**QSFP-DD 400G optical transceiver, four parallel lanes, 10 km**

**Who and why**
- Data-centre operators link switches over single-mode ribbon cable. They need a plug-in module that turns eight 50 Gb/s electrical lanes (26.6 GBd) into four 100 Gb/s optical lanes, and back.
- Technicians swap it in a running rack, with the neighbouring ports full and no tools.

**Volume:** 50,000 a year.

**Must fit the host cage (QSFP-DD type 2)**
- Caged body 18.35 x 8.5 mm, each ±0.1, and 58.5 long.
- Stop face 10.1 from the tip, in a recess of at least 10.6 x 1.2. Latch shoulders 29.6 ahead of the stop.
- Card edge 16.4 x 1.0, 76 contacts, 8.4 behind the stop. Its upper face is 2.25 below the label face.
- The host's heat sink rides on the face opposite the label: at least 13 wide, flat to 0.05.

**Must take the cable (MPO-12, IEC 61754-7, unpinned, 8° polish)**
- Plug sleeve 12.4 x 7.7, ridge 9.54, neck 8.44.
- Ferrule face 8.3 ±0.1 behind the catch. Pins 0.7 at 4.6.

**Targets**
- In front of the panel: at most 19.5 wide and 14.5 high, as the neighbouring ports allow.
- Overall length at most 150 mm, also while being released.
- Mass at most 70 g.
- At most 10 W from 3.3 V.
- Case 0 to 70 °C. No air flows through the module.
- Closed against dust and against radiation from the lanes.

**Loads**
- Latched: holds 125 N.
- Unlatching: under 30 N, and the release returns unaided.
- Pulling out: 50 N on the handle.
- Plugging in: 90 N on the card edge.
- Cable plug: 12 N on the ferrule.

**Maker**
- We assemble and test optics and electronics ourselves. Outside suppliers offer machining, casting, moulding, extrusion, sheet metal, springs, elastomers, circuit boards, plating, painting and precision glass.

**Design reasoning**

**Eighteen millimetres, shared out**

I measure lengths back from the nose's face. The cage fixes the body at 18.35 wide, so I start with half of that, 9.175. The latch pocket for the cage's flap takes 0.925, a release strip 0.5, its running gap 0.1 and the shell's wall 0.65. That leaves 7.0, a bay 14.0 wide for a board of 13.7.

The 0.65 wall chooses the material. An aluminium casting wants about 1 mm, which takes 0.35 from each side, where the rail that carries the board's edge is only 0.5 wide. Folded steel gives thin walls, but the square latch shoulders and the blocks that carry heat become extra pieces. I take die-cast zinc, nickel plated. It is heavy, but the sum is 61 g against 70.

The shell is a deep base and a shallow cover. A seam at mid-height would cut through the release channels. I put it 2.25 below the label face, level with the card's upper face, so the cover's rails set the card at the height that the host asks for. Everything inside the base then opens toward one pull. Six M1.6 x 4 screws close it, with 3.2 of thread in the zinc, two diameters. The first pair stands just behind the optical port.

**Heat down, light forward**

The signal processor makes 5.6 W. On the label side, that heat would cross 1.0 of laminate: at 0.3 W/mK over 11 x 11 mm this is about 27 K/W, or 150 K before any help from copper. So the processor hangs under the board, facing the heat sink. A 10 x 10 silicone pad, 1.0 thick and squeezed to 0.75, joins it to a pedestal in the base. At 8 W/mK the pad is 0.94 K/W, so it costs 5.3 K. The two voltage converters get smaller pads.

The lasers and the receive amplifier sit on a copper carrier glued under the board's front edge, with its own pad. For 10 km I choose externally modulated 1310 nm lasers, on a thermoelectric cooler that can lift their heat by 20 K. The 0.25 thick laser submounts and amplifier stand flush with the board's upper face, 0.05 from its edge, which keeps the fast bonds short. A drawn stainless lid, glued down all round, keeps dust off the optics.

I could fix the ferrule straight to this engine. But plugging in pushes the board forward by 0.15, and that would go into the cable's contact. Instead, eight fibres run 25.4 from ferrule to engine. Laid straight, they would be stretched: zinc grows 0.034 over that length in 50 K. I bow them sideways by 1.08, which gives R30 and at least 0.16 of slack. This is why I buy the short ferrule, 4 long. An 8 mm one leaves a span of 21.4, and the same bow is then R21.

**The port and its 12 N**

The receptacle is moulded in PBT-GF30. Its two hooks must open from 8.6 to the plug's 9.54, so 0.47 each. An arm 0.82 thick, bent 8.9 from its root, strains by 1.5 x 0.82 x 0.47 / 8.9² = 0.7%. This plastic breaks near 2%, so one opening is safe; repeated plugging, with the 0.3 root radius, has to be tested. The plug pushes on the ferrule; the force goes through a steel pin keeper and a PPS retainer into a wall of the base. It returns through the hooks and the receptacle's flange, which sits in a groove of both shells.

The fibres pass that wall through a gate 4.8 wide. A gate this narrow cuts off below 300 / (2 x 4.8) = 31 GHz, above the host lanes' 26.6. Over its length of 2.4, though, that takes only some 7 dB off at 26.6 GHz. The optical side's 53 GBd lies higher, and both are left to the radiation test. Conductive silicone closes the port and the seams beside the main bay.

**Pull, lift, return**

A swinging bail needs finger room beside the nose and has to turn around a plug 12.4 wide. With full neighbours, I prefer a loop that reaches 38 forward and is pulled in the direction in which the module leaves. It is hard TPU, moulded over the ends of a slider of 0.5 stainless strip.

The slider runs 2.0. A 30° wedge at the end of each arm comes forward between the latch shoulders and lifts the cage's flap. At full stroke the crest is flush with the body, with 0.4 of flat ahead of the shoulders. Lugs on the arms then meet the ends of their notches in the base, and the module follows. When latched, the cage pulls on the shoulders, and its flaps at most rest lightly on the feet of the wedges.

Two springs return it: 0.35 wire, 2.2 outside, 12 working coils between closed ends, 1.7 N/mm each. Squeezed from 10 to 8 at rest and to 6 when pulled, they give 7 and 14 N together. Solid length is about 4.9.

**Making it, 50,000 a year**

- Base and cover: die cast, with draft, and main walls from 0.6. The base's thermal face is milled and its holes tapped; the cover's screw holes are cored.
- Slider: progressive die, with inside bend radii of one strip thickness. Keeper and shield: blanked. Lid: drawn in one stroke. All are stainless 304, like the coiled springs.
- Receptacle and retainer: injection moulded, with gates where their stubs hang free. Over the receptacle's gate, the cover's roof is down to 0.6.
- Board: multilayer FR4 with gold fingers.
- Carrier: blanked from copper strip, milled and gold plated.
- Gaskets, pads and label: die cut, except the seam beads, which are formed in the cover's grooves.
- Bought: screws, ferrule, pins, chips, lasers, cooler, lenses, isolators and fibre arrays.

**Order of assembly**

Pads go into the base. The board is soldered, then gets its carrier, chips, optics and lid. Separately, ferrule, pins, keeper and retainer go through the gasket into the receptacle. Board and port are tied by their fibres, so they go into the base together. The fibre shield follows, then the slider with its handle, the springs, the cover with its beads, the screws and the label.

**Check against the brief**

- *Caged body, stop, shoulders, card:* nominal sizes met, but the stop recess has 0.5 corner radii, which a square tab 10.6 wide would touch 0.2 early. The recess must become 11.8 wide, which leaves 10.8 flat between the radii. Screw heads end 0.15 below the label face, and the slider's crests stay within the width. Castings to be gauged.
- *Thermal face:* met on width, about 18.3; flatness to be measured after plating.
- *In front of the panel:* met, 18.8 x 13.0.
- *Length:* met, 131.3 at rest and 133.3 pulled.
- *Mass:* met, 61 g.
- *125 N latched:* to be tested on a cage. Four shoulder faces, each 1.0 high with 0.675 of flat depth, give 2.7 mm² and 46 MPa; one side alone would see 93 MPa, and a thin flap's edge, which covers only part of that depth, would press harder. The port's hooks are sized for the plug's 12 N, so a pull this hard on the cable is to be tested.
- *Release under 30 N:* to be tested. The springs take about 12 N as the flaps reach the crests. At a friction of 0.3 on both faces of the strip, flaps that press with more than about 13 N in all would break the target.
- *Unaided return:* to be tested on the stiffest cage. The springs still give 12 N as the flaps leave the crests.
- *50 N on the handle:* to be tested. The lugs bear at 25 / 0.375 = 67 MPa, a third of die-cast zinc's yield of about 210, but the pull lies below the slider's arms and bends the soft cheeks.
- *90 N plugging in:* met. The board bears on two bosses over about 4.3 mm², at 21 MPa; FR4 bears some 200 edgewise.
- *12 N on the ferrule:* met. The keeper presses on the retainer over about 8 mm², at 1.5 MPa, where PPS bears over 100; the force ends on solid zinc.
- *Cable plug:* sizes nominally met in the port; the handle's crossbar is in its way by 0.25, as below.
- *Ferrule 8.3 ±0.1:* nominally met. The fits let it move by about 0.06, so little is left for moulding scatter; to be measured.
- *10 W:* to be measured. The main parts add up to 8.4 W, which leaves 1.6 for control and bias.
- *0 to 70 °C, dust, radiation, 10 km:* to be tested. Dust is missed at the rear wall, where slots 10 wide stand open, 0.3 above the board and 0.4 below. They need an insulating seal.
- *Swap without tools:* the loop needs none and stays within 19.5; whether a hand frees it easily hangs on the 30 N test.
- *50,000 a year:* the outside processes suit it; whether our own bonding and alignment keep up has to be worked out.

Weak spots: each plugging-in bends the fibres to about R20 for as long as the board is pushed forward, which they take, being rated for R5. The handle's crossbar stands 0.25 into the straight path of the plug's sleeve, so the loop must flex down as a cable goes in. The bar's top must come down by 0.5, to pass 0.25 below the sleeve; the 50 N test then has to be done with this thinner bar. The cover's wall between the middle screws' seats and the bay thins to about 0.2, which may not fill in casting. The cover's bay must start 0.4 further back, which brings this wall to about 0.6. A card 0.1 thicker or thinner moves the processor pad's squeeze between 35 and 15%; at 15% it costs 6.0 K, and at 35% its push on the board has to be measured. Copper expands more than the chips glued to it, so the engine needs temperature cycling. FR4 is lossy at these rates, so the lines must stay short and be measured.

**Stops early, blocks its cable, lets dust in**

The model below still has the narrow stop recess, the high crossbar, the thin cover wall and the open rear slots. All four hold up the release: the module has to seat fully in its cage, take its plug freely, have no hole in its cover and keep dust out.

design.py (build123d, millimetres) builds the pieces and their assembly, and ends with product, the parts list, where each made piece names the folder of its shop programs. Its other words: bodies: what moves as one, the first standing still; joins: how the copies of a body hold; joints: a tree, each at 0 in the pose drawn; stops: copies that meet at the end of a range; springs: their two ends; cables: drawn only; order: each copy with the way it comes from, and how far; show: about six seconds of the product at work; stands: false if it is held, hung or bolted down; mounted: what a wall, door or bench holds; part_of: the larger machine; limbs: a latch, tab or flap that bends as part of its piece; yearly: how many are made in a year; spec: the ratings, loads, sizes and flows of such a product; tools: tool points with their payload. Part 1 of 2:

FILE: design.py
"""QSFP-DD 400G parallel single-mode transceiver with an MPO-12 port, lying label side up."""
from math import copysign, cos, pi, radians, sin, tan

from build123d import *


# x runs across, y back from the nose's face, z up from the axis of the optical port.
AXIS_Z = 7.0
DRAFT, FINE_DRAFT = 1.0, 0.5
PLAY = 0.05

# Body: QSFP-DD type 2 module
BODY_W, BODY_H, BODY_TOP = 18.35, 8.5, 4.5
BODY_BOTTOM = BODY_TOP - BODY_H
NOSE_L = 34.8
STOP_Y = NOSE_L + 48.4  # 48.2 at least
TIP_Y = STOP_Y + 10.1
SHOULDER_Y = STOP_Y - 29.6
RECESS_W, RECESS_DEEP = 10.8, 1.3
CARD_W, CARD_T, CARD_EDGE, CARD_BEVEL = 16.4, 1.0, STOP_Y + 8.4, 0.3
SEAM = BODY_TOP - 2.25  # the shells meet level with the card's face on the label side
CARD_Z = SEAM - CARD_T
SHOULDER_R = 0.25
TIP_LEAD_L, TIP_LEAD_H = 1.0, 0.3

# Nose
NOSE_W, NOSE_H = 18.6, 12.0
SNOUT_W = 14.4
SNOUT_L = 6.0
PORT_W, PORT_H = 13.2, 9.75
LIP_W, LIP_R = 14.0, 0.25

# Inside of the shells
WALL, TAIL_WALL = 0.8, 0.7
BAY_W, COVER_BAY_W = 14.0, 12.7
NECK_W, NECK_Y = 10.0, (STOP_Y - 7.3, STOP_Y - 3.3)  # the host's connector begins 2.9 before the stop
NECK_CHAMFER, NECK_CLEAR = 0.6, 0.3
BAY_Y, FIBRE_BAY_W = NOSE_L - 0.6, 9.0
FIBRE_GATE_W, FIBRE_GATE_L, FIBRE_GATE_Z = 4.8, 2.4, -1.2  # narrow, to cut off the lanes' radiation
SCREW_D, SCREW_PITCH, SCREW_L, HEAD_D, HEAD_H = 1.6, 0.35, 4.0, 3.2, 1.3
TAP_DEEP, DRILL_DEEP = 4.3, 5.0
SCREWS_Y = (15.6, NOSE_L - 2.4, NECK_Y[0] + 1.6)  # the first pair holds the cover down on the optical port
SCREWS = [(x, y) for y in SCREWS_Y for x in (-6.6, 6.6)]
SCREW_Z = SEAM + 0.8
LEDGES_Y, LEDGES_Z = (53.0, 64.0), CARD_Z - 0.1  # clear of the thickest card
CORD_D, CORD_X, CORD_Y = 0.6, 7.35, (NOSE_L, NECK_Y[0] - 0.9)
LABEL_W, LABEL_L, LABEL_T, LABEL_Y = 12.0, 26.0, 0.1, 61.5

# Release slider and its channels
STROKE = 2.0
STRIP_T, STRIP_R, RAMP = 0.5, 0.5, 30
ARM_Z, ARM_H, WEDGE_H = BODY_TOP - BODY_H / 2, 3.8, 1.8
LEDGE = ARM_Z - 2.0  # lower edge of the channels, and the base's parting line
TANG_X, ARM_X, DIP_X, CREST_X = 8.35, 8.85, 8.0, 8.92  # middle of the strip
DIP_WALL = DIP_X - STRIP_T / 2 - 0.1  # backs the wedge, so that it lifts the cage's flap flush with the shoulders
TANG_Y, TANG_BOTTOM, TANG_HOLE_D = (0, 4.8), -4.5, 1.8
TANG_HOLES = [(sum(TANG_Y) / 2, z) for z in (0.3, -2.6)]
JOGS = [(SNOUT_L + 0.2, TANG_X, ARM_X), (SHOULDER_Y - 6.0, ARM_X, DIP_X), (SHOULDER_Y - 0.2, DIP_X, CREST_X)]
WEDGE_Y = (SHOULDER_Y - 1.4, SHOULDER_Y + 2.6)
LUG_Y, LUG_BOTTOM = (27.0, 30.0), -3.0
BRIDGE_Y, BRIDGE_TOP = (26.2, 29.8), 3.4
SPRING_D, SPRING_WIRE, SPRING_L, SPRING_FREE, SPRING_COILS = 2.2, 0.35, 8.0, 10.0, 12  # together 7 N at rest, 14 N pulled
SPRING_X, SPRING_Z = 6.55, 1.1
FINGER_Y, FINGER_BOTTOM = BRIDGE_Y[0] - STRIP_R - STRIP_T, 0.15
SPRING_Y = FINGER_Y - SPRING_L
SLOT_Y = (FINGER_Y - STROKE - 0.2, BRIDGE_Y[1] + 0.2)
SHIELD_W, SHIELD_T, SHIELD_R, SHIELD_Y = 10.5, 0.2, 0.5, (SLOT_Y[0] - 1.2, SLOT_Y[1] + 1.2)

# Pull tab
CHEEK_T, CHEEK_TOP = 1.8, 5.65
CHEEK_Y = SNOUT_L - 0.15
LOOP_W, LOOP_H, STRAP_W, STRAP_H = 18.8, 3.4, 2.2, 4.2
BAND_H, BAND_SLOPE = 0.8, 20
LOOP_Y, GRIP_L, GRIP_T = (-38.0, -0.5), 12.0, 1.6

# Receptacle: MPO adapter face to IEC 61754-7
FRAME_W, MOUTH_D, MOUTH_H = 13.0, 12.6, 7.8
FRAME_H = PORT_H - PLAY
FRAME_Y, GUIDE_Y, CATCH_Y = 0.4, 6.0, 2.3
SIDE_SLOT_Z, HORN_Z = 1.65, 2.95
GUIDE_D, GUIDE_H, KEY_W, KEY_Z, LEAD = 9.7, 5.05, 3.4, -3.35, 0.3
HOOK_D, HOOK_H, LATCH_D = 8.6, 2.45, 11.7
LATCH_W, LATCH_ROOT_R = 11.3, 0.3
FLANGE_W, FLANGE_Y = 14.2, (10.8, 12.2)
TONGUE_H = 4.3
GROOVE_W, GROOVE_Y, GROOVE_LEAD = 14.9, (10.73, 13.02), 0.4
VESTIGE_W, VESTIGE_Y, VESTIGE_H = 3.6, (10.3, 12.1), 0.55  # room over the flange's gate
GASKET_T, GASKET_R, GASKET_HOLE = 1.0, 0.5, (9.4, 4.4)

# MT ferrule and pins, mating to IEC 61754-5
MT_W, MT_H, MT_ANGLE = 6.4, 2.5, 8
MT_L, COLLAR_W, COLLAR_H, COLLAR_L = 4.0, 7.0, 3.0, 1.0  # the short type for transceivers
MT_Y = CATCH_Y + 8.3
MT_END = MT_Y + MT_L
FIBRES, FIBRE_PITCH, FIBRE_D = 12, 0.25, 0.125
FIBRE_BOW = 1.08
PIN_D, PIN_PITCH, PIN_NECK_D, PIN_PROUD = 0.7, 4.6, 0.4, 2.0
KEEPER_W, KEEPER_H, KEEPER_T, KEEPER_SLOT, KEEPER_GAP = 6.9, 3.0, 0.25, 0.45, 3.2
RETAINER_W, PRONG_H = 9.2, 2.3
RETAINER_Z, RETAINER_END = (-2.4, 2.2), MT_END + 2.3

# Board and optical engine
BOARD_W, BOARD_Y = 13.7, 46.5
NOTCH_Y = (NECK_Y[0] - 0.02, NECK_Y[1] + 0.1)  # close at the front, so that unplugging doesn't draw the fibres taut
DSP_W, DSP_Y, CONVERTER_W, CHIP_H = 11.0, 57.2, 4.0, 2.0
CONVERTERS = [(-3.3, 67.0), (3.3, 67.0)]
CARRIER_W, CARRIER_L, CARRIER_T, CARRIER_LAP, CARRIER_R = 13.6, 11.0, 3.0, 4.0, 1.5
CARRIER_Y = BOARD_Y + CARRIER_LAP - CARRIER_L / 2
CHIP_T, CHIP_GAP, GLUE = 0.25, 0.05, 0.1
DECK = SEAM - CHIP_T  # lasers and amplifier stand flush with the board, close to its edge, for short bonds
CARRIER_STEP = DECK - CARD_Z + GLUE  # the glue line takes up the card's thickness
BEAM_Z = DECK + 0.3
TX_X, LASER_PITCH, RX_X, ARRAY_Y = 1.8, 1.0, -2.9, 40.0
TX_ARRAY, RX_ARRAY_W, ARRAY_H = (4.4, 2.2), 2.6, 0.8
LASERS_X = [TX_X + (1.5 - i) * LASER_PITCH for i in range(4)]
LASER_L, AMPLIFIER_W, AMPLIFIER_L, ISOLATOR_L, COOLER_W, COOLER_L = 1.6, 4.2, 1.4, 0.9, 5.0, 3.0
LASER_Y, AMPLIFIER_Y, COOLER_Y = (BOARD_Y - CHIP_GAP - length / 2 for length in (LASER_L, AMPLIFIER_L, COOLER_L))
COOLER_X, THERMISTOR_X, PHOTODIODE_Y = TX_X + 0.3, TX_X + 2.4, AMPLIFIER_Y - 1.1
POCKET_W, POCKET_L, POCKET_R = 5.6, 3.4, 0.8
LID_W, LID_T, LID_R, LID_Y, LID_TOP = 11.8, 0.15, 0.9, (ARRAY_Y + 1, BOARD_Y + 2.5), DECK + 1.4
LID_NOTCHES = [(TX_X, TX_ARRAY[0] + 2 * GLUE), (RX_X, RX_ARRAY_W + 2 * GLUE)]
PAD_W, SMALL_PAD_W, PAD_T, PAD_GAP = 10.0, 4.0, 1.0, 0.75
SHEET_R = 0.8
PEDESTAL_Z = CARD_Z - CHIP_H - PAD_GAP
PADS = [(0, CARRIER_Y, DECK - CARRIER_T - PAD_GAP), (0, DSP_Y, PEDESTAL_Z)]
BOND_Y, BOND_PITCH = BOARD_Y + 0.35, 0.28
BIAS_Y, MONITOR_Y = BOND_Y + 0.85, BOND_Y + 1.4
BUS_X, BUS_Y = [RX_X + k * BOND_PITCH for k in (-4.5, 1.5)], BOND_Y + 1.6  # the amplifier's two-wire bus, each bond over the middle of a pair
# Where the bonds land on the board: fast signals at its edge, each between two grounds, slow ones behind
BONDS = {
    **{f"Laser-{i + 1}": [(x + LASER_PITCH / 2, BIAS_Y), *[(x + k * BOND_PITCH, BOND_Y) for k in (-1, 0, 1)], (x + LASER_PITCH / 2, MONITOR_Y)]
       for i, x in enumerate(LASERS_X)},
    "Thermistor-1": [(THERMISTOR_X + 0.15, BIAS_Y), (THERMISTOR_X - 0.1, BOND_Y)],
    "Cooler-1": [(THERMISTOR_X + 0.95, BOND_Y + dy) for dy in (0.35, 1.25)],
    "Amplifier-1": [*[(RX_X + k * BOND_PITCH, BOND_Y) for k in range(-7, 8)], (RX_X - 2.55, BOND_Y + 0.3), *[(x, BUS_Y) for x in BUS_X]],
}

ON_FLOOR = (Align.CENTER, Align.CENTER, Align.MIN)


def at(x=0, y=0, z=0):
    """A point of the module, in the product's frame."""
    return [x, y, z + AXIS_Z]


def across(y):
    """The plane across the module at y, seen from the front; its normal points forward."""
    return Plane.XZ.offset(-y)


def jog_run(x0, x1):
    return abs(x1 - x0) / tan(radians(RAMP))


def both_sides(half):
    """A closed outline from its right half."""
    return [*half, *[(-x, y) for x, y in reversed(half)]]


def block(w, ys, z0, z1, x=0, r=0.5, end_r=0, draft=DRAFT, mode=Mode.ADD):
    """Adds a drafted block, w wide between ys, from z0 to z1; off centre, a pair."""
    with BuildPart() as feature:
        with BuildSketch(Plane.XY.offset(z0)):
            with Locations([(side, sum(ys) / 2) for side in {x, -x}]):
                RectangleRounded(w, ys[1] - ys[0], r) if r else Rectangle(w, ys[1] - ys[0])
        extrude(amount=abs(z1 - z0), dir=(0, 0, z1 - z0), taper=draft)
        if end_r:
            fillet(feature.edges().filter_by_position(Axis.Z, z1 - 0.01, z1 + 0.01).filter_by(Plane.XY), end_r)
    add(feature.part, mode=mode)


def pocket(*sizes, **words):
    block(*sizes, **words, mode=Mode.SUBTRACT)


def tip_lead(z, way):
    """Slopes the tail's outer face at z, so that it finds the cage's mouth and lifts the heat sink."""
    with BuildSketch(Plane.YZ) as slope:
        Polygon((TIP_Y - TIP_LEAD_L, z), (TIP_Y, z), (TIP_Y, z + way * TIP_LEAD_H), align=None)
    extrude(slope.sketch, amount=BODY_W, both=True, mode=Mode.SUBTRACT)


def gasket_lead(w, z, way):
    """Slopes the groove's rear edge at z, so that the port gasket is squeezed as it slides in."""
    pocket(w, (GROOVE_Y[0] + 0.1, GROOVE_Y[1] + GROOVE_LEAD), z, z + way * 1.3, r=0.6, draft=20)


def base_blank():
    """The base's outside, before it is hollowed."""
    channel = ARM_X - STRIP_T
    slope = JOGS[1][0] - STROKE
    with BuildPart() as blank:
        # Below the channels: snout, nose and body
        block(SNOUT_W + 0.1, (0, SNOUT_L + 1), LEDGE, -NOSE_H / 2, r=0.25, end_r=0.2)
        block(NOSE_W, (SNOUT_L, NOSE_L), LEDGE, -NOSE_H / 2, r=0.25, end_r=0.2)
        block(BODY_W, (NOSE_L - 1, TIP_Y), LEDGE, BODY_BOTTOM)
        # Walls behind the slider's arms, set in at the latch pockets
        with BuildSketch(Plane.XY.offset(SEAM)):
            Polygon(both_sides([(SNOUT_W / 2, SNOUT_L), (channel, SNOUT_L + 1.6), (channel, slope),
                                (DIP_WALL, slope + jog_run(channel, DIP_WALL)), (DIP_WALL, NECK_Y[0] + 1)]), align=None)
        extrude(amount=SEAM - LEDGE, dir=(0, 0, -1), taper=-DRAFT)
        block(SNOUT_W, (0.05, SNOUT_L - PLAY), PORT_H / 2, LEDGE, r=0.2, draft=-FINE_DRAFT)
        block(SNOUT_W, (SNOUT_L - 1, SNOUT_L + 1), SEAM, LEDGE, r=0)
        # Lower latch shoulders, sides and rear wall
        block(BODY_W, (SHOULDER_Y, NECK_Y[0]), LEDGE, ARM_Z - WEDGE_H / 2 - 0.1, r=SHOULDER_R)
        block(BODY_W, (WEDGE_Y[1] + 0.4, NECK_Y[0] + 1), LEDGE, CARD_Z, r=0)
        block(BODY_W, NECK_Y, LEDGE, SEAM, r=0)
        # Recess whose end is the stop face
        pocket(RECESS_W, (STOP_Y, TIP_Y + 1), BODY_BOTTOM, BODY_BOTTOM + RECESS_DEEP)
        tip_lead(BODY_BOTTOM, 1)
    return blank.part


def base_casting():
    floor, port_floor = BODY_BOTTOM + WALL, -PORT_H / 2
    tail_floor = BODY_BOTTOM + RECESS_DEEP + TAIL_WALL
    seat, gate = RETAINER_Z[0] - PLAY, RETAINER_END + 0.08
    with BuildPart() as base:
        add(base_blank())
        # Port, flange groove and the retainer's seat
        pocket(PORT_W, (-2, FLANGE_Y[1]), PORT_H / 2, port_floor, end_r=0.3, draft=FINE_DRAFT)
        pocket(GROOVE_W, GROOVE_Y, SEAM, port_floor - 0.3, r=0.4, end_r=0.3, draft=FINE_DRAFT)
        pocket(RETAINER_W + 0.25, (FLANGE_Y[1], gate), SEAM, seat, r=0.3)
        pocket(RETAINER_W - 0.2, (GROOVE_Y[1] + 1.2, gate - 0.8), seat, port_floor, end_r=0.4)
        gasket_lead(GROOVE_W - 0.1, SEAM, -1)
        gasket_lead(RETAINER_W + 1.5, seat, -1)
        # Spring pockets, and the notches that end the slider's stroke, relieved for the lugs' roots
        pocket(SPRING_D + 0.2, (SPRING_Y, FINGER_Y + STRIP_T + 0.2), SEAM, SPRING_Z - SPRING_D / 2 - PLAY, x=SPRING_X, r=0.1)
        for relief, bottom in ((0, LUG_BOTTOM - 0.15), (STRIP_T / 2, LEDGE - STRIP_T / 2)):
            pocket(2, (LUG_Y[0] - STROKE - relief, LUG_Y[1] + relief), LEDGE, bottom, x=ARM_X - STRIP_T + 1.1, r=0, draft=0)
        # Gate behind the ferrule, and the bay in which the fibres bow
        pocket(FIBRE_GATE_W, (gate - 1, gate + FIBRE_GATE_L + 1), SEAM, FIBRE_GATE_Z, end_r=0.4)
        pocket(FIBRE_BAY_W, (gate + FIBRE_GATE_L, BAY_Y - 0.4), SEAM, port_floor, end_r=0.4)
        pocket(FIBRE_BAY_W, (BAY_Y - 3, BAY_Y + 1), SEAM, floor, end_r=0.4)
        # Main bay, with the neck for the board and the room for the host's connector
        pocket(BAY_W, (BAY_Y, NECK_Y[0]), SEAM, floor, end_r=0.4)
        pocket(NECK_W, (NECK_Y[0] - 2, NECK_Y[1] - 1.2), SEAM, floor, end_r=0.4, draft=2)
        # The neck's floor stands clear of the supply's copper, and its corners of the board's fillets
        with BuildSketch(Plane.XY.offset(SEAM)):
            x, (y0, y1), c = NECK_W / 2, NECK_Y, NECK_CHAMFER
            Polygon(both_sides([(x + 2 * c, y0 - c), (x, y0 + c), (x, y1 - c), (x + 2 * c, y1 + c)]), align=None)
        extrude(amount=CARD_T + 0.1 + NECK_CLEAR, dir=(0, 0, -1), taper=DRAFT, mode=Mode.SUBTRACT)
        pocket(BODY_W + 2, (NECK_Y[1], TIP_Y + 1), LEDGE, tail_floor)
        # Ledges under the board, pedestals for the thermal pads
        for y in LEDGES_Y:
            block(1.4, (y - 1, y + 1), floor - 0.1, LEDGES_Z, x=BAY_W / 2 - 0.2, r=0.4, draft=2)
        for x, y, z, w in [*[(*p, PAD_W) for p in PADS], (*CONVERTERS[1], PEDESTAL_Z, SMALL_PAD_W)]:
            block(w + 0.6, (y - w / 2 - 0.3, y + w / 2 + 0.3), floor, z, x=x, draft=5)
    return base.part


def make_base():
    with BuildPart() as base:
        add(base_casting())
        with Locations([(x, y, SEAM) for x, y in SCREWS]):
            Hole(SCREW_D / 2, TAP_DEEP)
            Hole((SCREW_D - SCREW_PITCH) / 2, DRILL_DEEP)
    return base.part


def cover_blank():
    """The cover's outside, before it is hollowed."""
    with BuildPart() as blank:
        block(NOSE_W, (SNOUT_L, NOSE_L), SEAM, NOSE_H / 2, r=0.25, end_r=0.15, draft=FINE_DRAFT)
        block(BODY_W, (NOSE_L - 1, TIP_Y), SEAM, BODY_TOP)
        with BuildSketch(across(0)):
            with Locations((0, (NOSE_H + PORT_H) / 4)):
                RectangleRounded(LIP_W, (NOSE_H - PORT_H) / 2, LIP_R)
        extrude(amount=-SNOUT_L - 1)
        pocket(LABEL_W + 0.6, (LABEL_Y - LABEL_L / 2 - 0.3, LABEL_Y + LABEL_L / 2 + 0.3), BODY_TOP, BODY_TOP - 0.15, r=1)
        tip_lead(BODY_TOP, -1)
        # Seats for the screws' heads
        with BuildSketch(Plane.XY.offset(SCREW_Z)):
            with Locations(SCREWS):
                Circle(HEAD_D / 2 + 0.1)
        extrude(amount=NOSE_H / 2, taper=-2, mode=Mode.SUBTRACT)
    return blank.part


def make_cover():
    roof, port_roof = BODY_TOP - WALL, PORT_H / 2
    skirt = DIP_WALL + 0.1
    with BuildPart() as cover:
        add(cover_blank())
        # Port and flange groove, with a pocket for the vestige of the receptacle's gate
        pocket(PORT_W, (SNOUT_L - 1, FLANGE_Y[1]), SEAM, port_roof, end_r=0.3)
        pocket(GROOVE_W, GROOVE_Y, SEAM, port_roof + 0.3, r=0.4, end_r=0.3)
        pocket(VESTIGE_W, VESTIGE_Y, port_roof, FRAME_H / 2 + VESTIGE_H, end_r=0.2)
        gasket_lead(GROOVE_W - 0.1, SEAM, 1)
        pocket(COLLAR_W + 0.6, (GROOVE_Y[1] + 1.2, RETAINER_END), SEAM, port_roof, end_r=0.4)
        # Slot in which the slider's bridge runs, shut off from the inside by the fibre shield
        pocket(NOSE_W + 2, SLOT_Y, SEAM, BRIDGE_TOP + 0.15)
        pocket(SHIELD_W + 0.3, (SHIELD_Y[0] - 0.2, SHIELD_Y[1] + 0.2), SEAM, SEAM + SHIELD_T)
        pocket(FIBRE_BAY_W - 0.6, (SHIELD_Y[1] - 0.4, BAY_Y + 1), SEAM, roof, end_r=0.4)
        # Main bay; the thermal pads press board and carrier against its rails, which carry the gasket grooves
        pocket(COVER_BAY_W, (BAY_Y, CORD_Y[1]), SEAM, roof, end_r=0.4)
        pocket(NECK_W - 2, (CORD_Y[1] - 2, NECK_Y[1] - 1.2), SEAM, roof, end_r=0.4)
        block(WALL, (ARRAY_Y + 0.5, BOARD_Y - 0.5), roof, DECK, x=COVER_BAY_W / 2 + 0.15, r=0.2)
        pocket(CORD_D + 0.14, (CORD_Y[0] - 0.1, CORD_Y[1] + 0.1), SEAM, SEAM + 0.8 * CORD_D, x=CORD_X, r=0.2)
        pocket(BODY_W + 2, (NECK_Y[1], TIP_Y + 1), SEAM, BODY_TOP - TAIL_WALL)
        # The rear wall stands clear of the supply's copper: the case is isolated from the circuit
        pocket(NECK_W, (CORD_Y[1] - 1, NECK_Y[1] + 1), SEAM, SEAM + NECK_CLEAR, r=0)
        # Skirts overlap the base; their front ends are the upper latch shoulders
        block(BODY_W / 2 - skirt, (SHOULDER_Y, NECK_Y[0] - PLAY), SEAM, CARD_Z, x=(BODY_W / 2 + skirt) / 2, r=SHOULDER_R)
        with Locations([(x, y, SCREW_Z) for x, y in SCREWS]):
            Hole(SCREW_D / 2 + 0.1, 1)
    return cover.part

def arm_outline():
    """The side view of a slider arm: corners as (y, z)."""
    top, bottom = ARM_Z + ARM_H / 2, ARM_Z - ARM_H / 2
    upper, lower = ARM_Z + WEDGE_H / 2, ARM_Z - WEDGE_H / 2
    return [(TANG_Y[0], top), (TANG_Y[0], TANG_BOTTOM), (TANG_Y[1], TANG_BOTTOM), (TANG_Y[1], bottom),
            (LUG_Y[0], bottom), (LUG_Y[0], LUG_BOTTOM), (LUG_Y[1], LUG_BOTTOM), (LUG_Y[1], bottom),
            (WEDGE_Y[0], bottom), (WEDGE_Y[0], lower), (WEDGE_Y[1], lower), (WEDGE_Y[1], upper),
            (WEDGE_Y[0], upper), (WEDGE_Y[0], top)]


def make_slider():
    bend_r = STRIP_R + STRIP_T / 2
    path = [(TANG_X, 0), *[p for y, x0, x1 in JOGS for p in ((x0, y), (x1, y + jog_run(x0, x1)))], (CREST_X, WEDGE_Y[1] + 1)]
    level = BRIDGE_TOP - STRIP_T / 2
    with BuildPart() as slider:
        # Arm: tang, flush run, dip under the cage's flap, and wedge
        with BuildSketch():
            with BuildLine():
                FilletPolyline(path, radius=bend_r)
                offset(amount=STRIP_T / 2)
            make_face()
        extrude(amount=NOSE_H / 2, both=True)
        with BuildSketch(Plane.YZ) as side:
            Polygon(arm_outline(), align=None)
            fillet(side.vertices(), STRIP_T / 2)
            with Locations(TANG_HOLES):
                Circle(TANG_HOLE_D / 2, mode=Mode.SUBTRACT)
        extrude(amount=NOSE_W, mode=Mode.INTERSECT)
        # Half of the bridge
        with BuildSketch(across(BRIDGE_Y[1])):
            with BuildLine():
                FilletPolyline((0, level), (ARM_X, level), (ARM_X, ARM_Z), radius=bend_r)
            trace(line_width=STRIP_T)
        extrude(amount=BRIDGE_Y[1] - BRIDGE_Y[0])
        # Finger that bears on the spring
        with BuildSketch(Plane.YZ.offset(SPRING_X)):
            with BuildLine():
                y = FINGER_Y + STRIP_T / 2
                FilletPolyline((BRIDGE_Y[1], level), (y, level), (y, FINGER_BOTTOM), radius=bend_r)
            trace(line_width=STRIP_T)
        extrude(amount=SPRING_D / 2, both=True)
        mirror(about=Plane.YZ)
    return slider.part


def tab_blank():
    """The pull tab without the room of the slider."""
    bottom, (front, back) = -AXIS_Z, LOOP_Y
    with BuildPart() as tab:
        # Loop: two straps, which deepen toward the module, and the crossbar; under the parting line a band slopes in
        with BuildSketch(Plane.XY.offset(bottom + BAND_H)) as plan:
            with Locations((0, front)):
                Rectangle(LOOP_W, back - front, align=(Align.CENTER, Align.MIN))
            with Locations((0, front + 3)):
                Rectangle(LOOP_W - 2 * STRAP_W, back - front, align=(Align.CENTER, Align.MIN), mode=Mode.SUBTRACT)
            fillet(plan.vertices().group_by(Axis.Y)[1], 2)
            fillet(plan.vertices().group_by(Axis.Y)[0], 4)
        extrude(amount=STRAP_H - BAND_H)
        extrude(plan.sketch, amount=BAND_H, dir=(0, 0, -1), taper=BAND_SLOPE)
        with BuildSketch(Plane.YZ) as crown:
            Polygon((front - 1, bottom + LOOP_H), (-22, bottom + LOOP_H), (-13, bottom + STRAP_H), (1, bottom + STRAP_H), (1, 0), (front - 1, 0), align=None)
            fillet(crown.vertices().filter_by_position(Axis.X, -23, -12), 40)
        extrude(amount=LOOP_W, both=True, mode=Mode.SUBTRACT)
        tops = tab.faces().filter_by(lambda f: f.normal_at().Z > 0.5)
        rim = [e for e in tops.edges() if sum(e in f.edges() for f in tops) == 1 and e.center().Y < back - 0.1]
        fillet(rim, 1.0)
        fillet(tab.edges().group_by(Axis.Z)[0].filter_by_position(Axis.Y, front - 1, back - 1), 0.6)
        # Finger pad with two ribs
        pad = bottom + BAND_H / 2
        block(LOOP_W - STRAP_W, (front + 1.5, front + GRIP_L), pad, pad + GRIP_T, r=2, end_r=0.5, draft=0)
        for y in (front + 6, front + 9):
            block(10, (y - 0.5, y + 0.5), pad + GRIP_T, pad + GRIP_T + 0.4, r=0.45, end_r=0.3, draft=0)
        # Cheeks, which sweep up from the straps and hold the slider's tangs
        with BuildPart() as cheek:
            with BuildSketch(Plane.YZ.offset(TANG_X)) as side:
                with BuildLine():
                    foot, head = (-12, bottom + LOOP_H), (0, CHEEK_TOP)
                    Polyline(head, (CHEEK_Y, CHEEK_TOP), (CHEEK_Y, bottom), (-2, bottom), (-12, bottom + 1.5), foot)
                    RadiusArc(foot, head, -13)
                make_face()
                fillet(side.vertices().group_by(Axis.Y)[-1].sort_by(Axis.X)[0], 2)
                fillet(side.vertices().group_by(Axis.X)[-1], 0.8)
            extrude(amount=CHEEK_T / 2, both=True)
            fillet(cheek.faces().filter_by(Plane.YZ).edges(), 0.5)
            mirror(about=Plane.YZ)
    return tab.part


def make_pull_tab():
    with BuildPart() as tab:
        add(tab_blank())
        add(make_slider(), mode=Mode.SUBTRACT)
    return tab.part


def make_spring():
    with BuildPart() as spring:
        with BuildSketch():
            Circle(SPRING_D / 2)
            Circle(SPRING_D / 2 - SPRING_WIRE, mode=Mode.SUBTRACT)
        extrude(amount=SPRING_L)
    return spring.part


def latch_band():
    """The slab in which the latches and their mould cores lie; it thins toward the front."""
    with BuildPart() as band:
        with BuildSketch(across(0)):
            Rectangle(LATCH_W, HOOK_H)
        extrude(amount=-FLANGE_Y[1], taper=-FINE_DRAFT)
    return band.part


def latch_cores():
    """The room behind the hooks, which the mould reaches through the back wall."""
    with BuildPart() as cores:
        with BuildSketch():
            Polygon((0, CATCH_Y - 0.4), (HOOK_D / 2, CATCH_Y - 0.4), (GUIDE_D / 2, CATCH_Y), (0, CATCH_Y), align=None)
        revolve(axis=Axis.Y)
        with BuildSketch(across(CATCH_Y)):
            Rectangle(GUIDE_D, GUIDE_H)
        extrude(amount=CATCH_Y - FLANGE_Y[1], taper=-FINE_DRAFT)
        add(latch_band(), mode=Mode.INTERSECT)
    return cores.part


def make_receptacle():
    wall, back = FLANGE_Y
    window_w, window_h = MT_W + 2 * PLAY, MT_H + 2 * PLAY
    with BuildPart() as receptacle:
        with BuildSketch(across(wall)):
            RectangleRounded(FRAME_W, FRAME_H, 0.45)
        extrude(amount=wall - FRAME_Y, taper=FINE_DRAFT)
        # Pads on the front face
        with BuildSketch(across(FRAME_Y)):
            with Locations((0, (FRAME_H + MOUTH_H) / 4)):
                Rectangle(2.0, 0.6)
            with GridLocations(12.2, 7.3, 2, 2):
                RectangleRounded(0.55, 1.3, 0.1)
        extrude(amount=0.3, taper=DRAFT)
        # Mouth for the plug's sleeve
        with BuildSketch(across(GUIDE_Y)):
            Circle(MOUTH_D / 2)
            Rectangle(MOUTH_D, MOUTH_H, mode=Mode.INTERSECT)
        extrude(amount=GUIDE_Y, taper=-FINE_DRAFT, mode=Mode.SUBTRACT)
        # Guides for the plug's housing, with keyway and lead-in
        with BuildSketch(across(wall)) as guide:
            Circle(GUIDE_D / 2)
            Rectangle(GUIDE_D + 1, GUIDE_H, mode=Mode.INTERSECT)
            Rectangle(KEY_W, -KEY_Z, align=(Align.CENTER, Align.MAX))
        extrude(amount=wall, taper=-FINE_DRAFT, mode=Mode.SUBTRACT)
        chamfer(receptacle.faces().filter_by(Plane.XZ).filter_by_position(Axis.Y, GUIDE_Y - 0.01, GUIDE_Y + 0.01)[0].inner_wires()[0].edges(), LEAD)
        # Side slots in which the latches spread
        with BuildSketch(across(wall)):
            Polygon(both_sides([(5.65, 2.0), (5.8, SIDE_SLOT_Z), (7, SIDE_SLOT_Z), (7, -SIDE_SLOT_Z), (5.8, -SIDE_SLOT_Z), (5.65, -2.0)]), align=None)
        extrude(amount=wall, taper=-FINE_DRAFT, mode=Mode.SUBTRACT)
        # The mouth's thin corners slope back, to fill
        with BuildSketch(Plane.YZ):
            Polygon([(y, z) for z, y in both_sides([(HORN_Z, FRAME_Y), (SIDE_SLOT_Z, GUIDE_Y - 0.1)])], align=None)
        extrude(amount=FRAME_W, both=True, mode=Mode.SUBTRACT)
        with BuildSketch(across(GUIDE_Y)):
            with Locations((-2.2, MOUTH_H / 2), (2.2, MOUTH_H / 2)):
                Rectangle(3.7, 0.5, align=(Align.CENTER, Align.MAX))
        extrude(amount=-2.5, taper=DRAFT, mode=Mode.SUBTRACT)
        # Flange
        with BuildSketch(across(back)):
            RectangleRounded(FLANGE_W, FRAME_H, 0.45)
        extrude(amount=back - wall)
        # Latches: curved hooks on flat arms, rounded at the root; a plug strains them by 0.7%
        with BuildPart():
            with BuildSketch():
                Polygon((HOOK_D / 2, back), (HOOK_D / 2, 1.6), (5.05, 0.6), (5.45, 0.6), (LATCH_D / 2 - 0.1, 1.1), (FRAME_W / 2, back), align=None)
            revolve(axis=Axis.Y)
            add(latch_band(), mode=Mode.INTERSECT)
        roots = receptacle.edges().filter_by_position(Axis.Y, wall - 0.01, wall + 0.01).filter_by_position(Axis.Z, -1.4, 1.4)
        fillet(roots.filter_by_position(Axis.X, -LATCH_D / 2, LATCH_D / 2), LATCH_ROOT_R)
        # Shallow field under the window
        with BuildSketch(across(wall)):
            Polygon(both_sides([(1.55, -3.2), (1.55, -2.4), (3.0, -2.4), (3.0, -1.9)]), align=None)
        extrude(amount=-0.1, mode=Mode.SUBTRACT)
        # Window for the ferrule, and two tongues that guide it
        with BuildSketch(Plane.YZ):
            Polygon([(y, z) for z, y in both_sides([(1.75, wall), (window_h / 2, wall + 0.45), (window_h / 2, back)])], align=None)
        extrude(amount=window_w / 2, both=True, mode=Mode.SUBTRACT)
        add(latch_cores(), mode=Mode.SUBTRACT)
        with BuildSketch(across(back)):
            with GridLocations(0, (TONGUE_H + window_h) / 2, 1, 2):
                Rectangle(MT_W, (TONGUE_H - window_h) / 2)
        extrude(amount=back - (MT_END - COLLAR_L - PLAY), taper=FINE_DRAFT)
    return receptacle.part


def make_port_gasket():
    with BuildPart() as gasket:
        with BuildSketch(across(0)):
            RectangleRounded(FLANGE_W, FRAME_H, GASKET_R)
            RectangleRounded(*GASKET_HOLE, GASKET_R, mode=Mode.SUBTRACT)
        extrude(amount=-GASKET_T)
    return gasket.part


def make_seam_gasket():
    with BuildPart() as cord:
        with BuildSketch(across(0)):
            Circle(CORD_D / 2)
        extrude(amount=CORD_Y[0] - CORD_Y[1])
    return cord.part


def make_fibre_shield():
    """It roofs the fibre bay under the slider's bridge, against dust and radiation."""
    with BuildPart() as shield:
        block(SHIELD_W, SHIELD_Y, SEAM, SEAM + SHIELD_T, r=SHIELD_R, draft=0)
    return shield.part


def make_ferrule():
    """Its origin is the middle of the fibre row on the polished face."""
    slope, land = tan(radians(MT_ANGLE)), 0.75
    with BuildPart() as ferrule:
        with BuildSketch(across(MT_L)):
            RectangleRounded(MT_W, MT_H, 0.25)
        extrude(amount=MT_L + land * slope)
        with BuildSketch(across(MT_L)):
            Rectangle(COLLAR_W, COLLAR_H)
        extrude(amount=COLLAR_L)
        split(bisect_by=Plane((0, 0, 0), z_dir=(0, 1, slope)))
        with BuildSketch(across(MT_L)):
            with GridLocations(PIN_PITCH, 0, 2, 1):
                Circle(PIN_D / 2)
            with GridLocations(FIBRE_PITCH, 0, FIBRES, 1):
                Circle(FIBRE_D / 2)
        extrude(amount=MT_L + 1, mode=Mode.SUBTRACT)
    return ferrule.part


def make_guide_pin():
    """Its origin lies in the ferrule's face."""
    r, neck, groove_end = PIN_D / 2, PIN_NECK_D / 2, MT_L + KEEPER_T + PLAY
    with BuildPart() as pin:
        with BuildSketch():
            Polygon((0, -PIN_PROUD), (0.15, -PIN_PROUD), (r, 0.4 - PIN_PROUD), (r, MT_L), (neck, MT_L), (neck, groove_end),
                    (r, groove_end), (r, MT_L + 0.9), (0, MT_L + 0.9), align=None)
        revolve(axis=Axis.Y)
    return pin.part


def keeper_slots():
    """The keeper's slots, open at the top: x, width and the height of the floor."""
    return [(-PIN_PITCH / 2, KEEPER_SLOT, -KEEPER_SLOT / 2), (0, KEEPER_GAP, -0.5), (PIN_PITCH / 2, KEEPER_SLOT, -KEEPER_SLOT / 2)]


def make_pin_keeper():
    with BuildPart() as keeper:
        with BuildSketch():
            RectangleRounded(KEEPER_W, KEEPER_H, 0.3)
            for x, w, floor in keeper_slots():
                with Locations((x, floor)):
                    RectangleRounded(w, KEEPER_H, 0.2, align=(Align.CENTER, Align.MIN), mode=Mode.SUBTRACT)
        extrude(amount=KEEPER_T)
    return keeper.part


def make_retainer():
    collar, back = MT_END - COLLAR_L, MT_END + KEEPER_T
    prong_w = (RETAINER_W - MT_W) / 2 - 0.1
    with BuildPart() as retainer:
        for z in RETAINER_Z:
            block(RETAINER_W, (collar, RETAINER_END), 0, z, r=0)
        # Prongs flank the ferrule and stand in the windows behind the hooks
        with BuildSketch(across(collar + 1)):
            with GridLocations(RETAINER_W - prong_w, 0, 2, 1):
                RectangleRounded(prong_w, PRONG_H, 0.3)
        extrude(amount=collar + 1 - (MT_Y + 0.1))
        # Seat for collar and keeper, room for the pins' heads, slot for the fibres
        pocket(COLLAR_W + 0.2, (collar - 0.04, back + 0.03), RETAINER_Z[1], -COLLAR_H / 2, r=0, draft=FINE_DRAFT)
        pocket(PIN_PITCH + 1, (MT_END, MT_END + 1.1), RETAINER_Z[1], -0.6, r=0.2)
        pocket(KEEPER_GAP + 0.6, (MT_END, RETAINER_END + 1), RETAINER_Z[1], -0.8, r=0)
    return retainer.part


def board_corners():
    """From the middle of the board's front edge; the rear screw bosses stand in its neck and take the plugging force."""
    half, neck, card = BOARD_W / 2, NECK_W / 2 - 0.25, CARD_W / 2
    front, back = (y - BOARD_Y for y in NOTCH_Y)
    return both_sides([(half, 0), (half, front), (neck, front), (neck, back), (card, back), (card, CARD_EDGE - BOARD_Y)])


def board_outline():
    with BuildSketch() as outline:
        Polygon(board_corners(), align=None)
        fillet(outline.vertices().sort_by(Axis.Y)[:-2], 0.5)
    return outline.sketch


def make_board():
    """The card edge is that of QSFP-DD: 16.4 x 1, 76 pads at 0.8, with pre-wipe pads between the rows."""
    with BuildPart() as board:
        extrude(board_outline(), amount=CARD_T)
        chamfer(board.edges().filter_by(Axis.X).group_by(Axis.Y)[-1], CARD_BEVEL)
    return board.part


def make_carrier():
    step = CARRIER_L / 2 - CARRIER_LAP
    with BuildPart() as carrier:
        with BuildSketch():
            RectangleRounded(CARRIER_W, CARRIER_L, CARRIER_R)
        extrude(amount=CARRIER_T)
        # Seat for the board, and the cooler's pocket, which opens into it
        with BuildSketch(Plane.XY.offset(CARRIER_T)):
            with Locations((0, step)):
                Rectangle(CARRIER_W, CARRIER_LAP, align=(Align.CENTER, Align.MIN))
            with Locations((COOLER_X, step)):
                RectangleRounded(POCKET_W, 2 * POCKET_L, POCKET_R)
        extrude(amount=-CARRIER_STEP, mode=Mode.SUBTRACT)
    return carrier.part


def lid_form(inset, bottom=DECK):
    with BuildPart() as form:
        block(LID_W - 2 * inset, (LID_Y[0] + inset, LID_Y[1] - inset), bottom, LID_TOP - inset, r=LID_R - inset, end_r=3 * LID_T - inset, draft=0)
    return form.part


def make_optics_lid():
    """A drawn cap, sealed all round by a line of glue: to the deck, over the fibre arrays, and to the board."""
    with BuildPart() as lid:
        add(lid_form(0))
        add(lid_form(LID_T), mode=Mode.SUBTRACT)
        pocket(LID_W + 1, (BOARD_Y - GLUE, LID_Y[1] + 1), DECK, SEAM + GLUE, r=0, draft=0)
        with BuildSketch(across(LID_Y[0])):
            for x, w in LID_NOTCHES:
                with Locations((x, DECK)):
                    RectangleRounded(w, 2 * (ARRAY_H + GLUE), GLUE)
        extrude(amount=-LID_R, mode=Mode.SUBTRACT)
    return lid.part


def make_sheet(w, length, t):
    """Thermal pads and the label."""
    with BuildPart() as sheet:
        with BuildSketch():
            RectangleRounded(w, length, SHEET_R)
        extrude(amount=t)
    return sheet.part


def make_thermal_pad():
    return make_sheet(PAD_W, PAD_W, PAD_T)


def make_small_thermal_pad():
    return make_sheet(SMALL_PAD_W, SMALL_PAD_W, PAD_T)


def make_label():
    return make_sheet(LABEL_W, LABEL_L, LABEL_T)


def make_chip(w, length, h):
    """A bought chip or optical part, as its outside."""
    with BuildPart() as chip:
        Box(w, length, h, align=ON_FLOOR)
    return chip.part


def make_laser():
    with BuildPart() as laser:
        Box(0.7, LASER_L, CHIP_T, align=ON_FLOOR)
        with Locations((0, -0.45, CHIP_T)):
            Box(0.25, 0.7, 0.1, align=ON_FLOOR)
        with Locations((0, 0.2, CHIP_T)):
            Box(0.3, 0.3, 0.15, align=ON_FLOOR)
    return laser.part


def make_lens():
    with BuildPart() as lens:
        Box(0.7, 0.8, 0.6, align=ON_FLOOR)
        with Locations((0, -0.2, BEAM_Z - DECK)):
            Sphere(0.28)
    return lens.part


def make_receive_array():
    """Its slanted end overhangs the photodiodes and turns the light down."""
    reach = PHOTODIODE_Y - ARRAY_Y
    with BuildPart() as array:
        with BuildSketch(Plane.YZ):
            Polygon((0, 0), (4, 0), (4, 0.2), (reach + 0.1, 0.2), (reach - 0.55, ARRAY_H), (0, ARRAY_H), align=None)
        extrude(amount=RX_ARRAY_W / 2, both=True)
    return array.part


def make_screw():
    with BuildPart() as screw:
        Cylinder(HEAD_D / 2, HEAD_H, align=ON_FLOOR)
        fillet(screw.edges().sort_by(Axis.Z)[-1], 0.7)
        with BuildSketch(Plane.XY.offset(HEAD_H)):
            Rectangle(1.7, 0.4)
            Rectangle(0.4, 1.7)
        extrude(amount=-0.8, mode=Mode.SUBTRACT)
        Cylinder(SCREW_D / 2, SCREW_L, align=(Align.CENTER, Align.CENTER, Align.MAX))
    return screw.part


def place(x=0, y=0, z=0, turn=(0, 0, 0)):
    return Location(at(x, y, z), turn)

if __name__ == "__main__":
    spring, cord, pin, screw = make_spring(), make_seam_gasket(), make_guide_pin(), make_screw()
    pad, small_pad, converter = make_thermal_pad(), make_small_thermal_pad(), make_chip(CONVERTER_W, CONVERTER_W, CHIP_H)
    laser, lens, isolator = make_laser(), make_lens(), make_chip(0.7, ISOLATOR_L, 0.6)
    assembly = Compound(children=[
        place() * make_base(),  # Base-1
        place() * make_cover(),  # Cover-1
        *[place(x, y, SCREW_Z) * screw for x, y in SCREWS],  # Screw
        place() * make_slider(),  # Latch slider-1
        place() * make_pull_tab(),  # Pull tab-1
        *[place(x, SPRING_Y, SPRING_Z, (-90, 0, 0)) * spring for x in (-SPRING_X, SPRING_X)],  # Return spring
        place() * make_receptacle(),  # Receptacle-1
        place(y=FLANGE_Y[1]) * make_port_gasket(),  # Port gasket-1
        *[place(x, CORD_Y[0], SEAM + 0.3 * CORD_D) * cord for x in (-CORD_X, CORD_X)],  # Seam gasket
        place() * make_fibre_shield(),  # Fibre shield-1
        place(y=MT_Y) * make_ferrule(),  # Ferrule-1
        *[place(x, MT_Y) * pin for x in (-PIN_PITCH / 2, PIN_PITCH / 2)],  # Guide pin
        place(y=MT_END + KEEPER_T, turn=(90, 0, 0)) * make_pin_keeper(),  # Pin keeper-1
        place() * make_retainer(),  # Retainer-1
        place(0, BOARD_Y, SEAM, (0, 180, 0)) * make_board(),  # Board-1
        place(0, DSP_Y, CARD_Z - CHIP_H) * make_chip(DSP_W, DSP_W, CHIP_H),  # Signal processor-1
        place(*CONVERTERS[0], CARD_Z - CHIP_H) * converter,  # Core converter-1
        place(*CONVERTERS[1], CARD_Z - CHIP_H) * converter,  # Port converter-1
        place(0, CARRIER_Y, DECK - CARRIER_T) * make_carrier(),  # Carrier-1
        place(COOLER_X, COOLER_Y, DECK - CARRIER_STEP) * make_chip(COOLER_W, COOLER_L, CARRIER_STEP),  # Cooler-1
        place(THERMISTOR_X, LASER_Y, DECK) * make_chip(0.6, 1.0, 0.4),  # Thermistor-1
        *[place(x, LASER_Y, DECK) * laser for x in LASERS_X],
        *[place(x, LASER_Y - 1.5, DECK) * lens for x in LASERS_X],  # Lens
        *[place(x, ARRAY_Y + TX_ARRAY[1] + ISOLATOR_L / 2, DECK) * isolator for x in LASERS_X],  # Isolator
        place(TX_X, ARRAY_Y + TX_ARRAY[1] / 2, DECK) * make_chip(*TX_ARRAY, ARRAY_H),  # Transmit array-1
        place(RX_X, PHOTODIODE_Y, DECK) * make_chip(RX_ARRAY_W, 0.7, 0.15),
        place(RX_X, AMPLIFIER_Y, DECK) * make_chip(AMPLIFIER_W, AMPLIFIER_L, CHIP_T),  # Amplifier-1
        place(RX_X, ARRAY_Y, DECK) * make_receive_array(),  # Receive array-1
        place() * make_optics_lid(),  # Optics lid-1
        *[place(*p) * pad for p in PADS],  # Thermal pad
        *[place(x, y, PEDESTAL_Z) * small_pad for x, y in CONVERTERS],  # Small thermal pad
        place(0, LABEL_Y, BODY_TOP - 0.15) * make_label(),  # Label-1
    ])


def copies(name, count=4):
    return [f"{name}-{i + 1}" for i in range(count)]


def made(folder, material, finish):
    return {"folder": folder, "material": material, "finish": finish}


def bought(name, material, finish, grams):
    return {"bought": name, "material": material, "finish": finish, "grams": grams}


def strand(d, finish, *stations):
    """A fibre or wire through places, each with its direction."""
    return {"d": d, "finish": finish, "through": [["module", at(*p), list(way)] for p, way in stations]}


def fibre(x0, x1):
    """From the ferrule to its array it bows outward, at R30, which leaves 0.16 or more of slack.
    It is bend-insensitive (G.657.B3, rated R5), so a pigtail at its longest, bent to R16, takes no harm."""
    run, shift = Vector(0, ARRAY_Y - MT_END, 0), Vector(x1 - x0, 0, BEAM_Z)
    bow = run.cross(shift).normalized() * copysign(FIBRE_BOW, x0)
    return strand(0.24, "yellow plastic", *[
        (Vector(x0, MT_END, 0) + (run * t + shift * (t - sin(t))) / (2 * pi) + bow * sin(t / 2) ** 2,
         (run + shift * (1 - cos(t)) + bow * pi * sin(t)).normalized()) for t in (k * pi / 6 for k in range(13))])


def bond(start, end, d=0.05):
    """The low loop of a gold ribbon 0.075 x 0.025, or of a wire."""
    return strand(d, "gold", (start, (0, 1, 0.6)), (end, (0, 1, -0.6)))


def put(*names, way=(0, 0, 1), travel=8):
    return {"put": list(names), "from": list(way), "travel": travel}


FRONT, REAR, BELOW = (0, -1, 0), (0, 1, 0), (0, 0, -1)
ROW = [(i - (FIBRES - 1) / 2) * FIBRE_PITCH for i in range(FIBRES)]
DIODES_X = [RX_X + (i - 1.5) * FIBRE_PITCH for i in range(4)]
LATCH_SPREAD = 3.2
# Where the bonds leave each part; the fast ones span 0.45
EDGE_Y = BOARD_Y - 2 * CHIP_GAP
TERMINALS = {
    **{laser: [(x + 0.3, LASER_Y, SEAM), *[(x + k * BOND_PITCH, EDGE_Y, SEAM) for k in (-1, 0, 1)], (x + 0.1, LASER_Y + 0.2, SEAM + 0.15)]
       for laser, x in zip(copies("Laser"), LASERS_X)},
    "Thermistor-1": [(x, LASER_Y + 0.3, DECK + 0.4) for x, _ in BONDS["Thermistor-1"]],
    "Cooler-1": [(COOLER_X + COOLER_W / 2 - dx, EDGE_Y - 0.1, DECK) for dx in (0.05, 0.2)],
    "Amplifier-1": [*[(x, EDGE_Y, SEAM) for x, y in BONDS["Amplifier-1"] if y == BOND_Y], (RX_X - AMPLIFIER_W / 2 + 0.1, EDGE_Y - 0.3, SEAM),
                    *[(x, EDGE_Y - 0.3, SEAM) for x in BUS_X]],
}

product = {
    "name": "QSFP-DD 400G optical transceiver",
    "yearly": 50000,
    "part_of": "network switch",
    "stands": False,
    "mounted": ["Base-1"],
    "pieces": {
        "Base": made("base", "zinc", "nickel"),
        "Cover": made("cover", "zinc", "nickel"),
        "Screw": {"bought": "ISO7045 M1.6x4", "finish": "stainless steel"},
        "Latch slider": made("slider", "stainless steel 304", "stainless steel"),
        "Pull tab": made("pull_tab", "TPU", "#2f8cee plastic"),  # a hard grade: Shore 50D, 80 MPa or more
        "Return spring": made("spring", "stainless steel 304", "stainless steel"),
        "Receptacle": made("receptacle", "PBT-GF30 V0", "#707070 plastic"),
        "Port gasket": made("port_gasket", "silicone", "dark grey rubber"),  # metal-filled, to conduct
        "Seam gasket": made("seam_gasket", "silicone", "dark grey rubber"),  # a soft conductive bead, 0.15 N/mm, formed in place
        "Fibre shield": made("fibre_shield", "stainless steel 304", "stainless steel"),
        "Ferrule": bought("short MT ferrule, 4 long, 12 fibres, single mode, 8 degrees", "PPS-GF40", "#5c5c5c plastic", 0.12),
        "Guide pin": bought("MT guide pin 0.7 x 6.9, grooved", "stainless steel 420", "stainless steel", 0.02),
        "Pin keeper": made("pin_keeper", "stainless steel 304", "stainless steel"),
        "Retainer": made("retainer", "PPS-GF40", "#777777 plastic"),
        "Board": made("board", "FR4", "green"),
        # Processor and converters stand in standard packages, with pin maps of this design's own;
        # the host lanes' 32 coupling capacitors lie in the processor's package
        "Signal processor": bought("400G PAM4 DSP chip with coupling capacitors and modulator drivers, BGA 11 x 11, 0.8 V 5.6 W", "silicon", "nickel", 0.8),
        "Core converter": bought("buck module 4 x 4, 3.3 V to 0.8 V 7 A, loss 0.7 W", "epoxy", "black plastic", 0.1),
        "Port converter": bought("buck module 4 x 4, 3.3 V to 2.2 V 2 A, loss 0.2 W", "epoxy", "black plastic", 0.1),
        "Carrier": made("carrier", "copper", "gold"),
        "Cooler": bought("thermoelectric cooler 5 x 3 x 0.85, takes 0.6 W, 3.4 ohm, Qmax 2.4 W at 4.2 V", "ceramic", "white ceramic", 0.05),
        "Thermistor": bought("NTC thermistor chip 10k", "ceramic", "black plastic", 0.0008),
        "Laser": bought("1310 nm 100G EML chip on submount with termination, bypass capacitor and monitor diode, 0.15 W", "ceramic", "gold", 0.002),
        "Lens": bought("glass micro lens 0.6", "glass", "clear", 0.001),
        "Isolator": bought("optical isolator 1310 nm, 0.6", "glass", "black plastic", 0.001),
        "Transmit array": bought("glass fibre array, 4 G.657.B3 fibres at 1.0", "glass", "clear", 0.02),
        "Receive array": bought("glass fibre array, 4 G.657.B3 fibres at 0.25, 42 degree end", "glass", "clear", 0.02),
        "Photodiodes": bought("PIN photodiode array on submount, 4 x 100G", "ceramic", "gold", 0.001),
        "Amplifier": bought("four-channel transimpedance amplifier die with two-wire control, 3.3 V 0.7 W", "silicon", "dark grey plastic", 0.003),
        "Optics lid": made("optics_lid", "stainless steel 304", "stainless steel"),
        "Thermal pad": made("thermal_pad", "silicone", "#b8c2d8 rubber"),  # filled putty, 8 W/mK, 0.07 MPa as squeezed
        "Small thermal pad": made("small_thermal_pad", "silicone", "#b8c2d8 rubber"),  # the same sheet
        "Label": made("label", "PET", "white plastic"),
    },
    "bodies": {"module": ["Base-1"], "slider": ["Latch slider-1", "Pull tab-1"]},
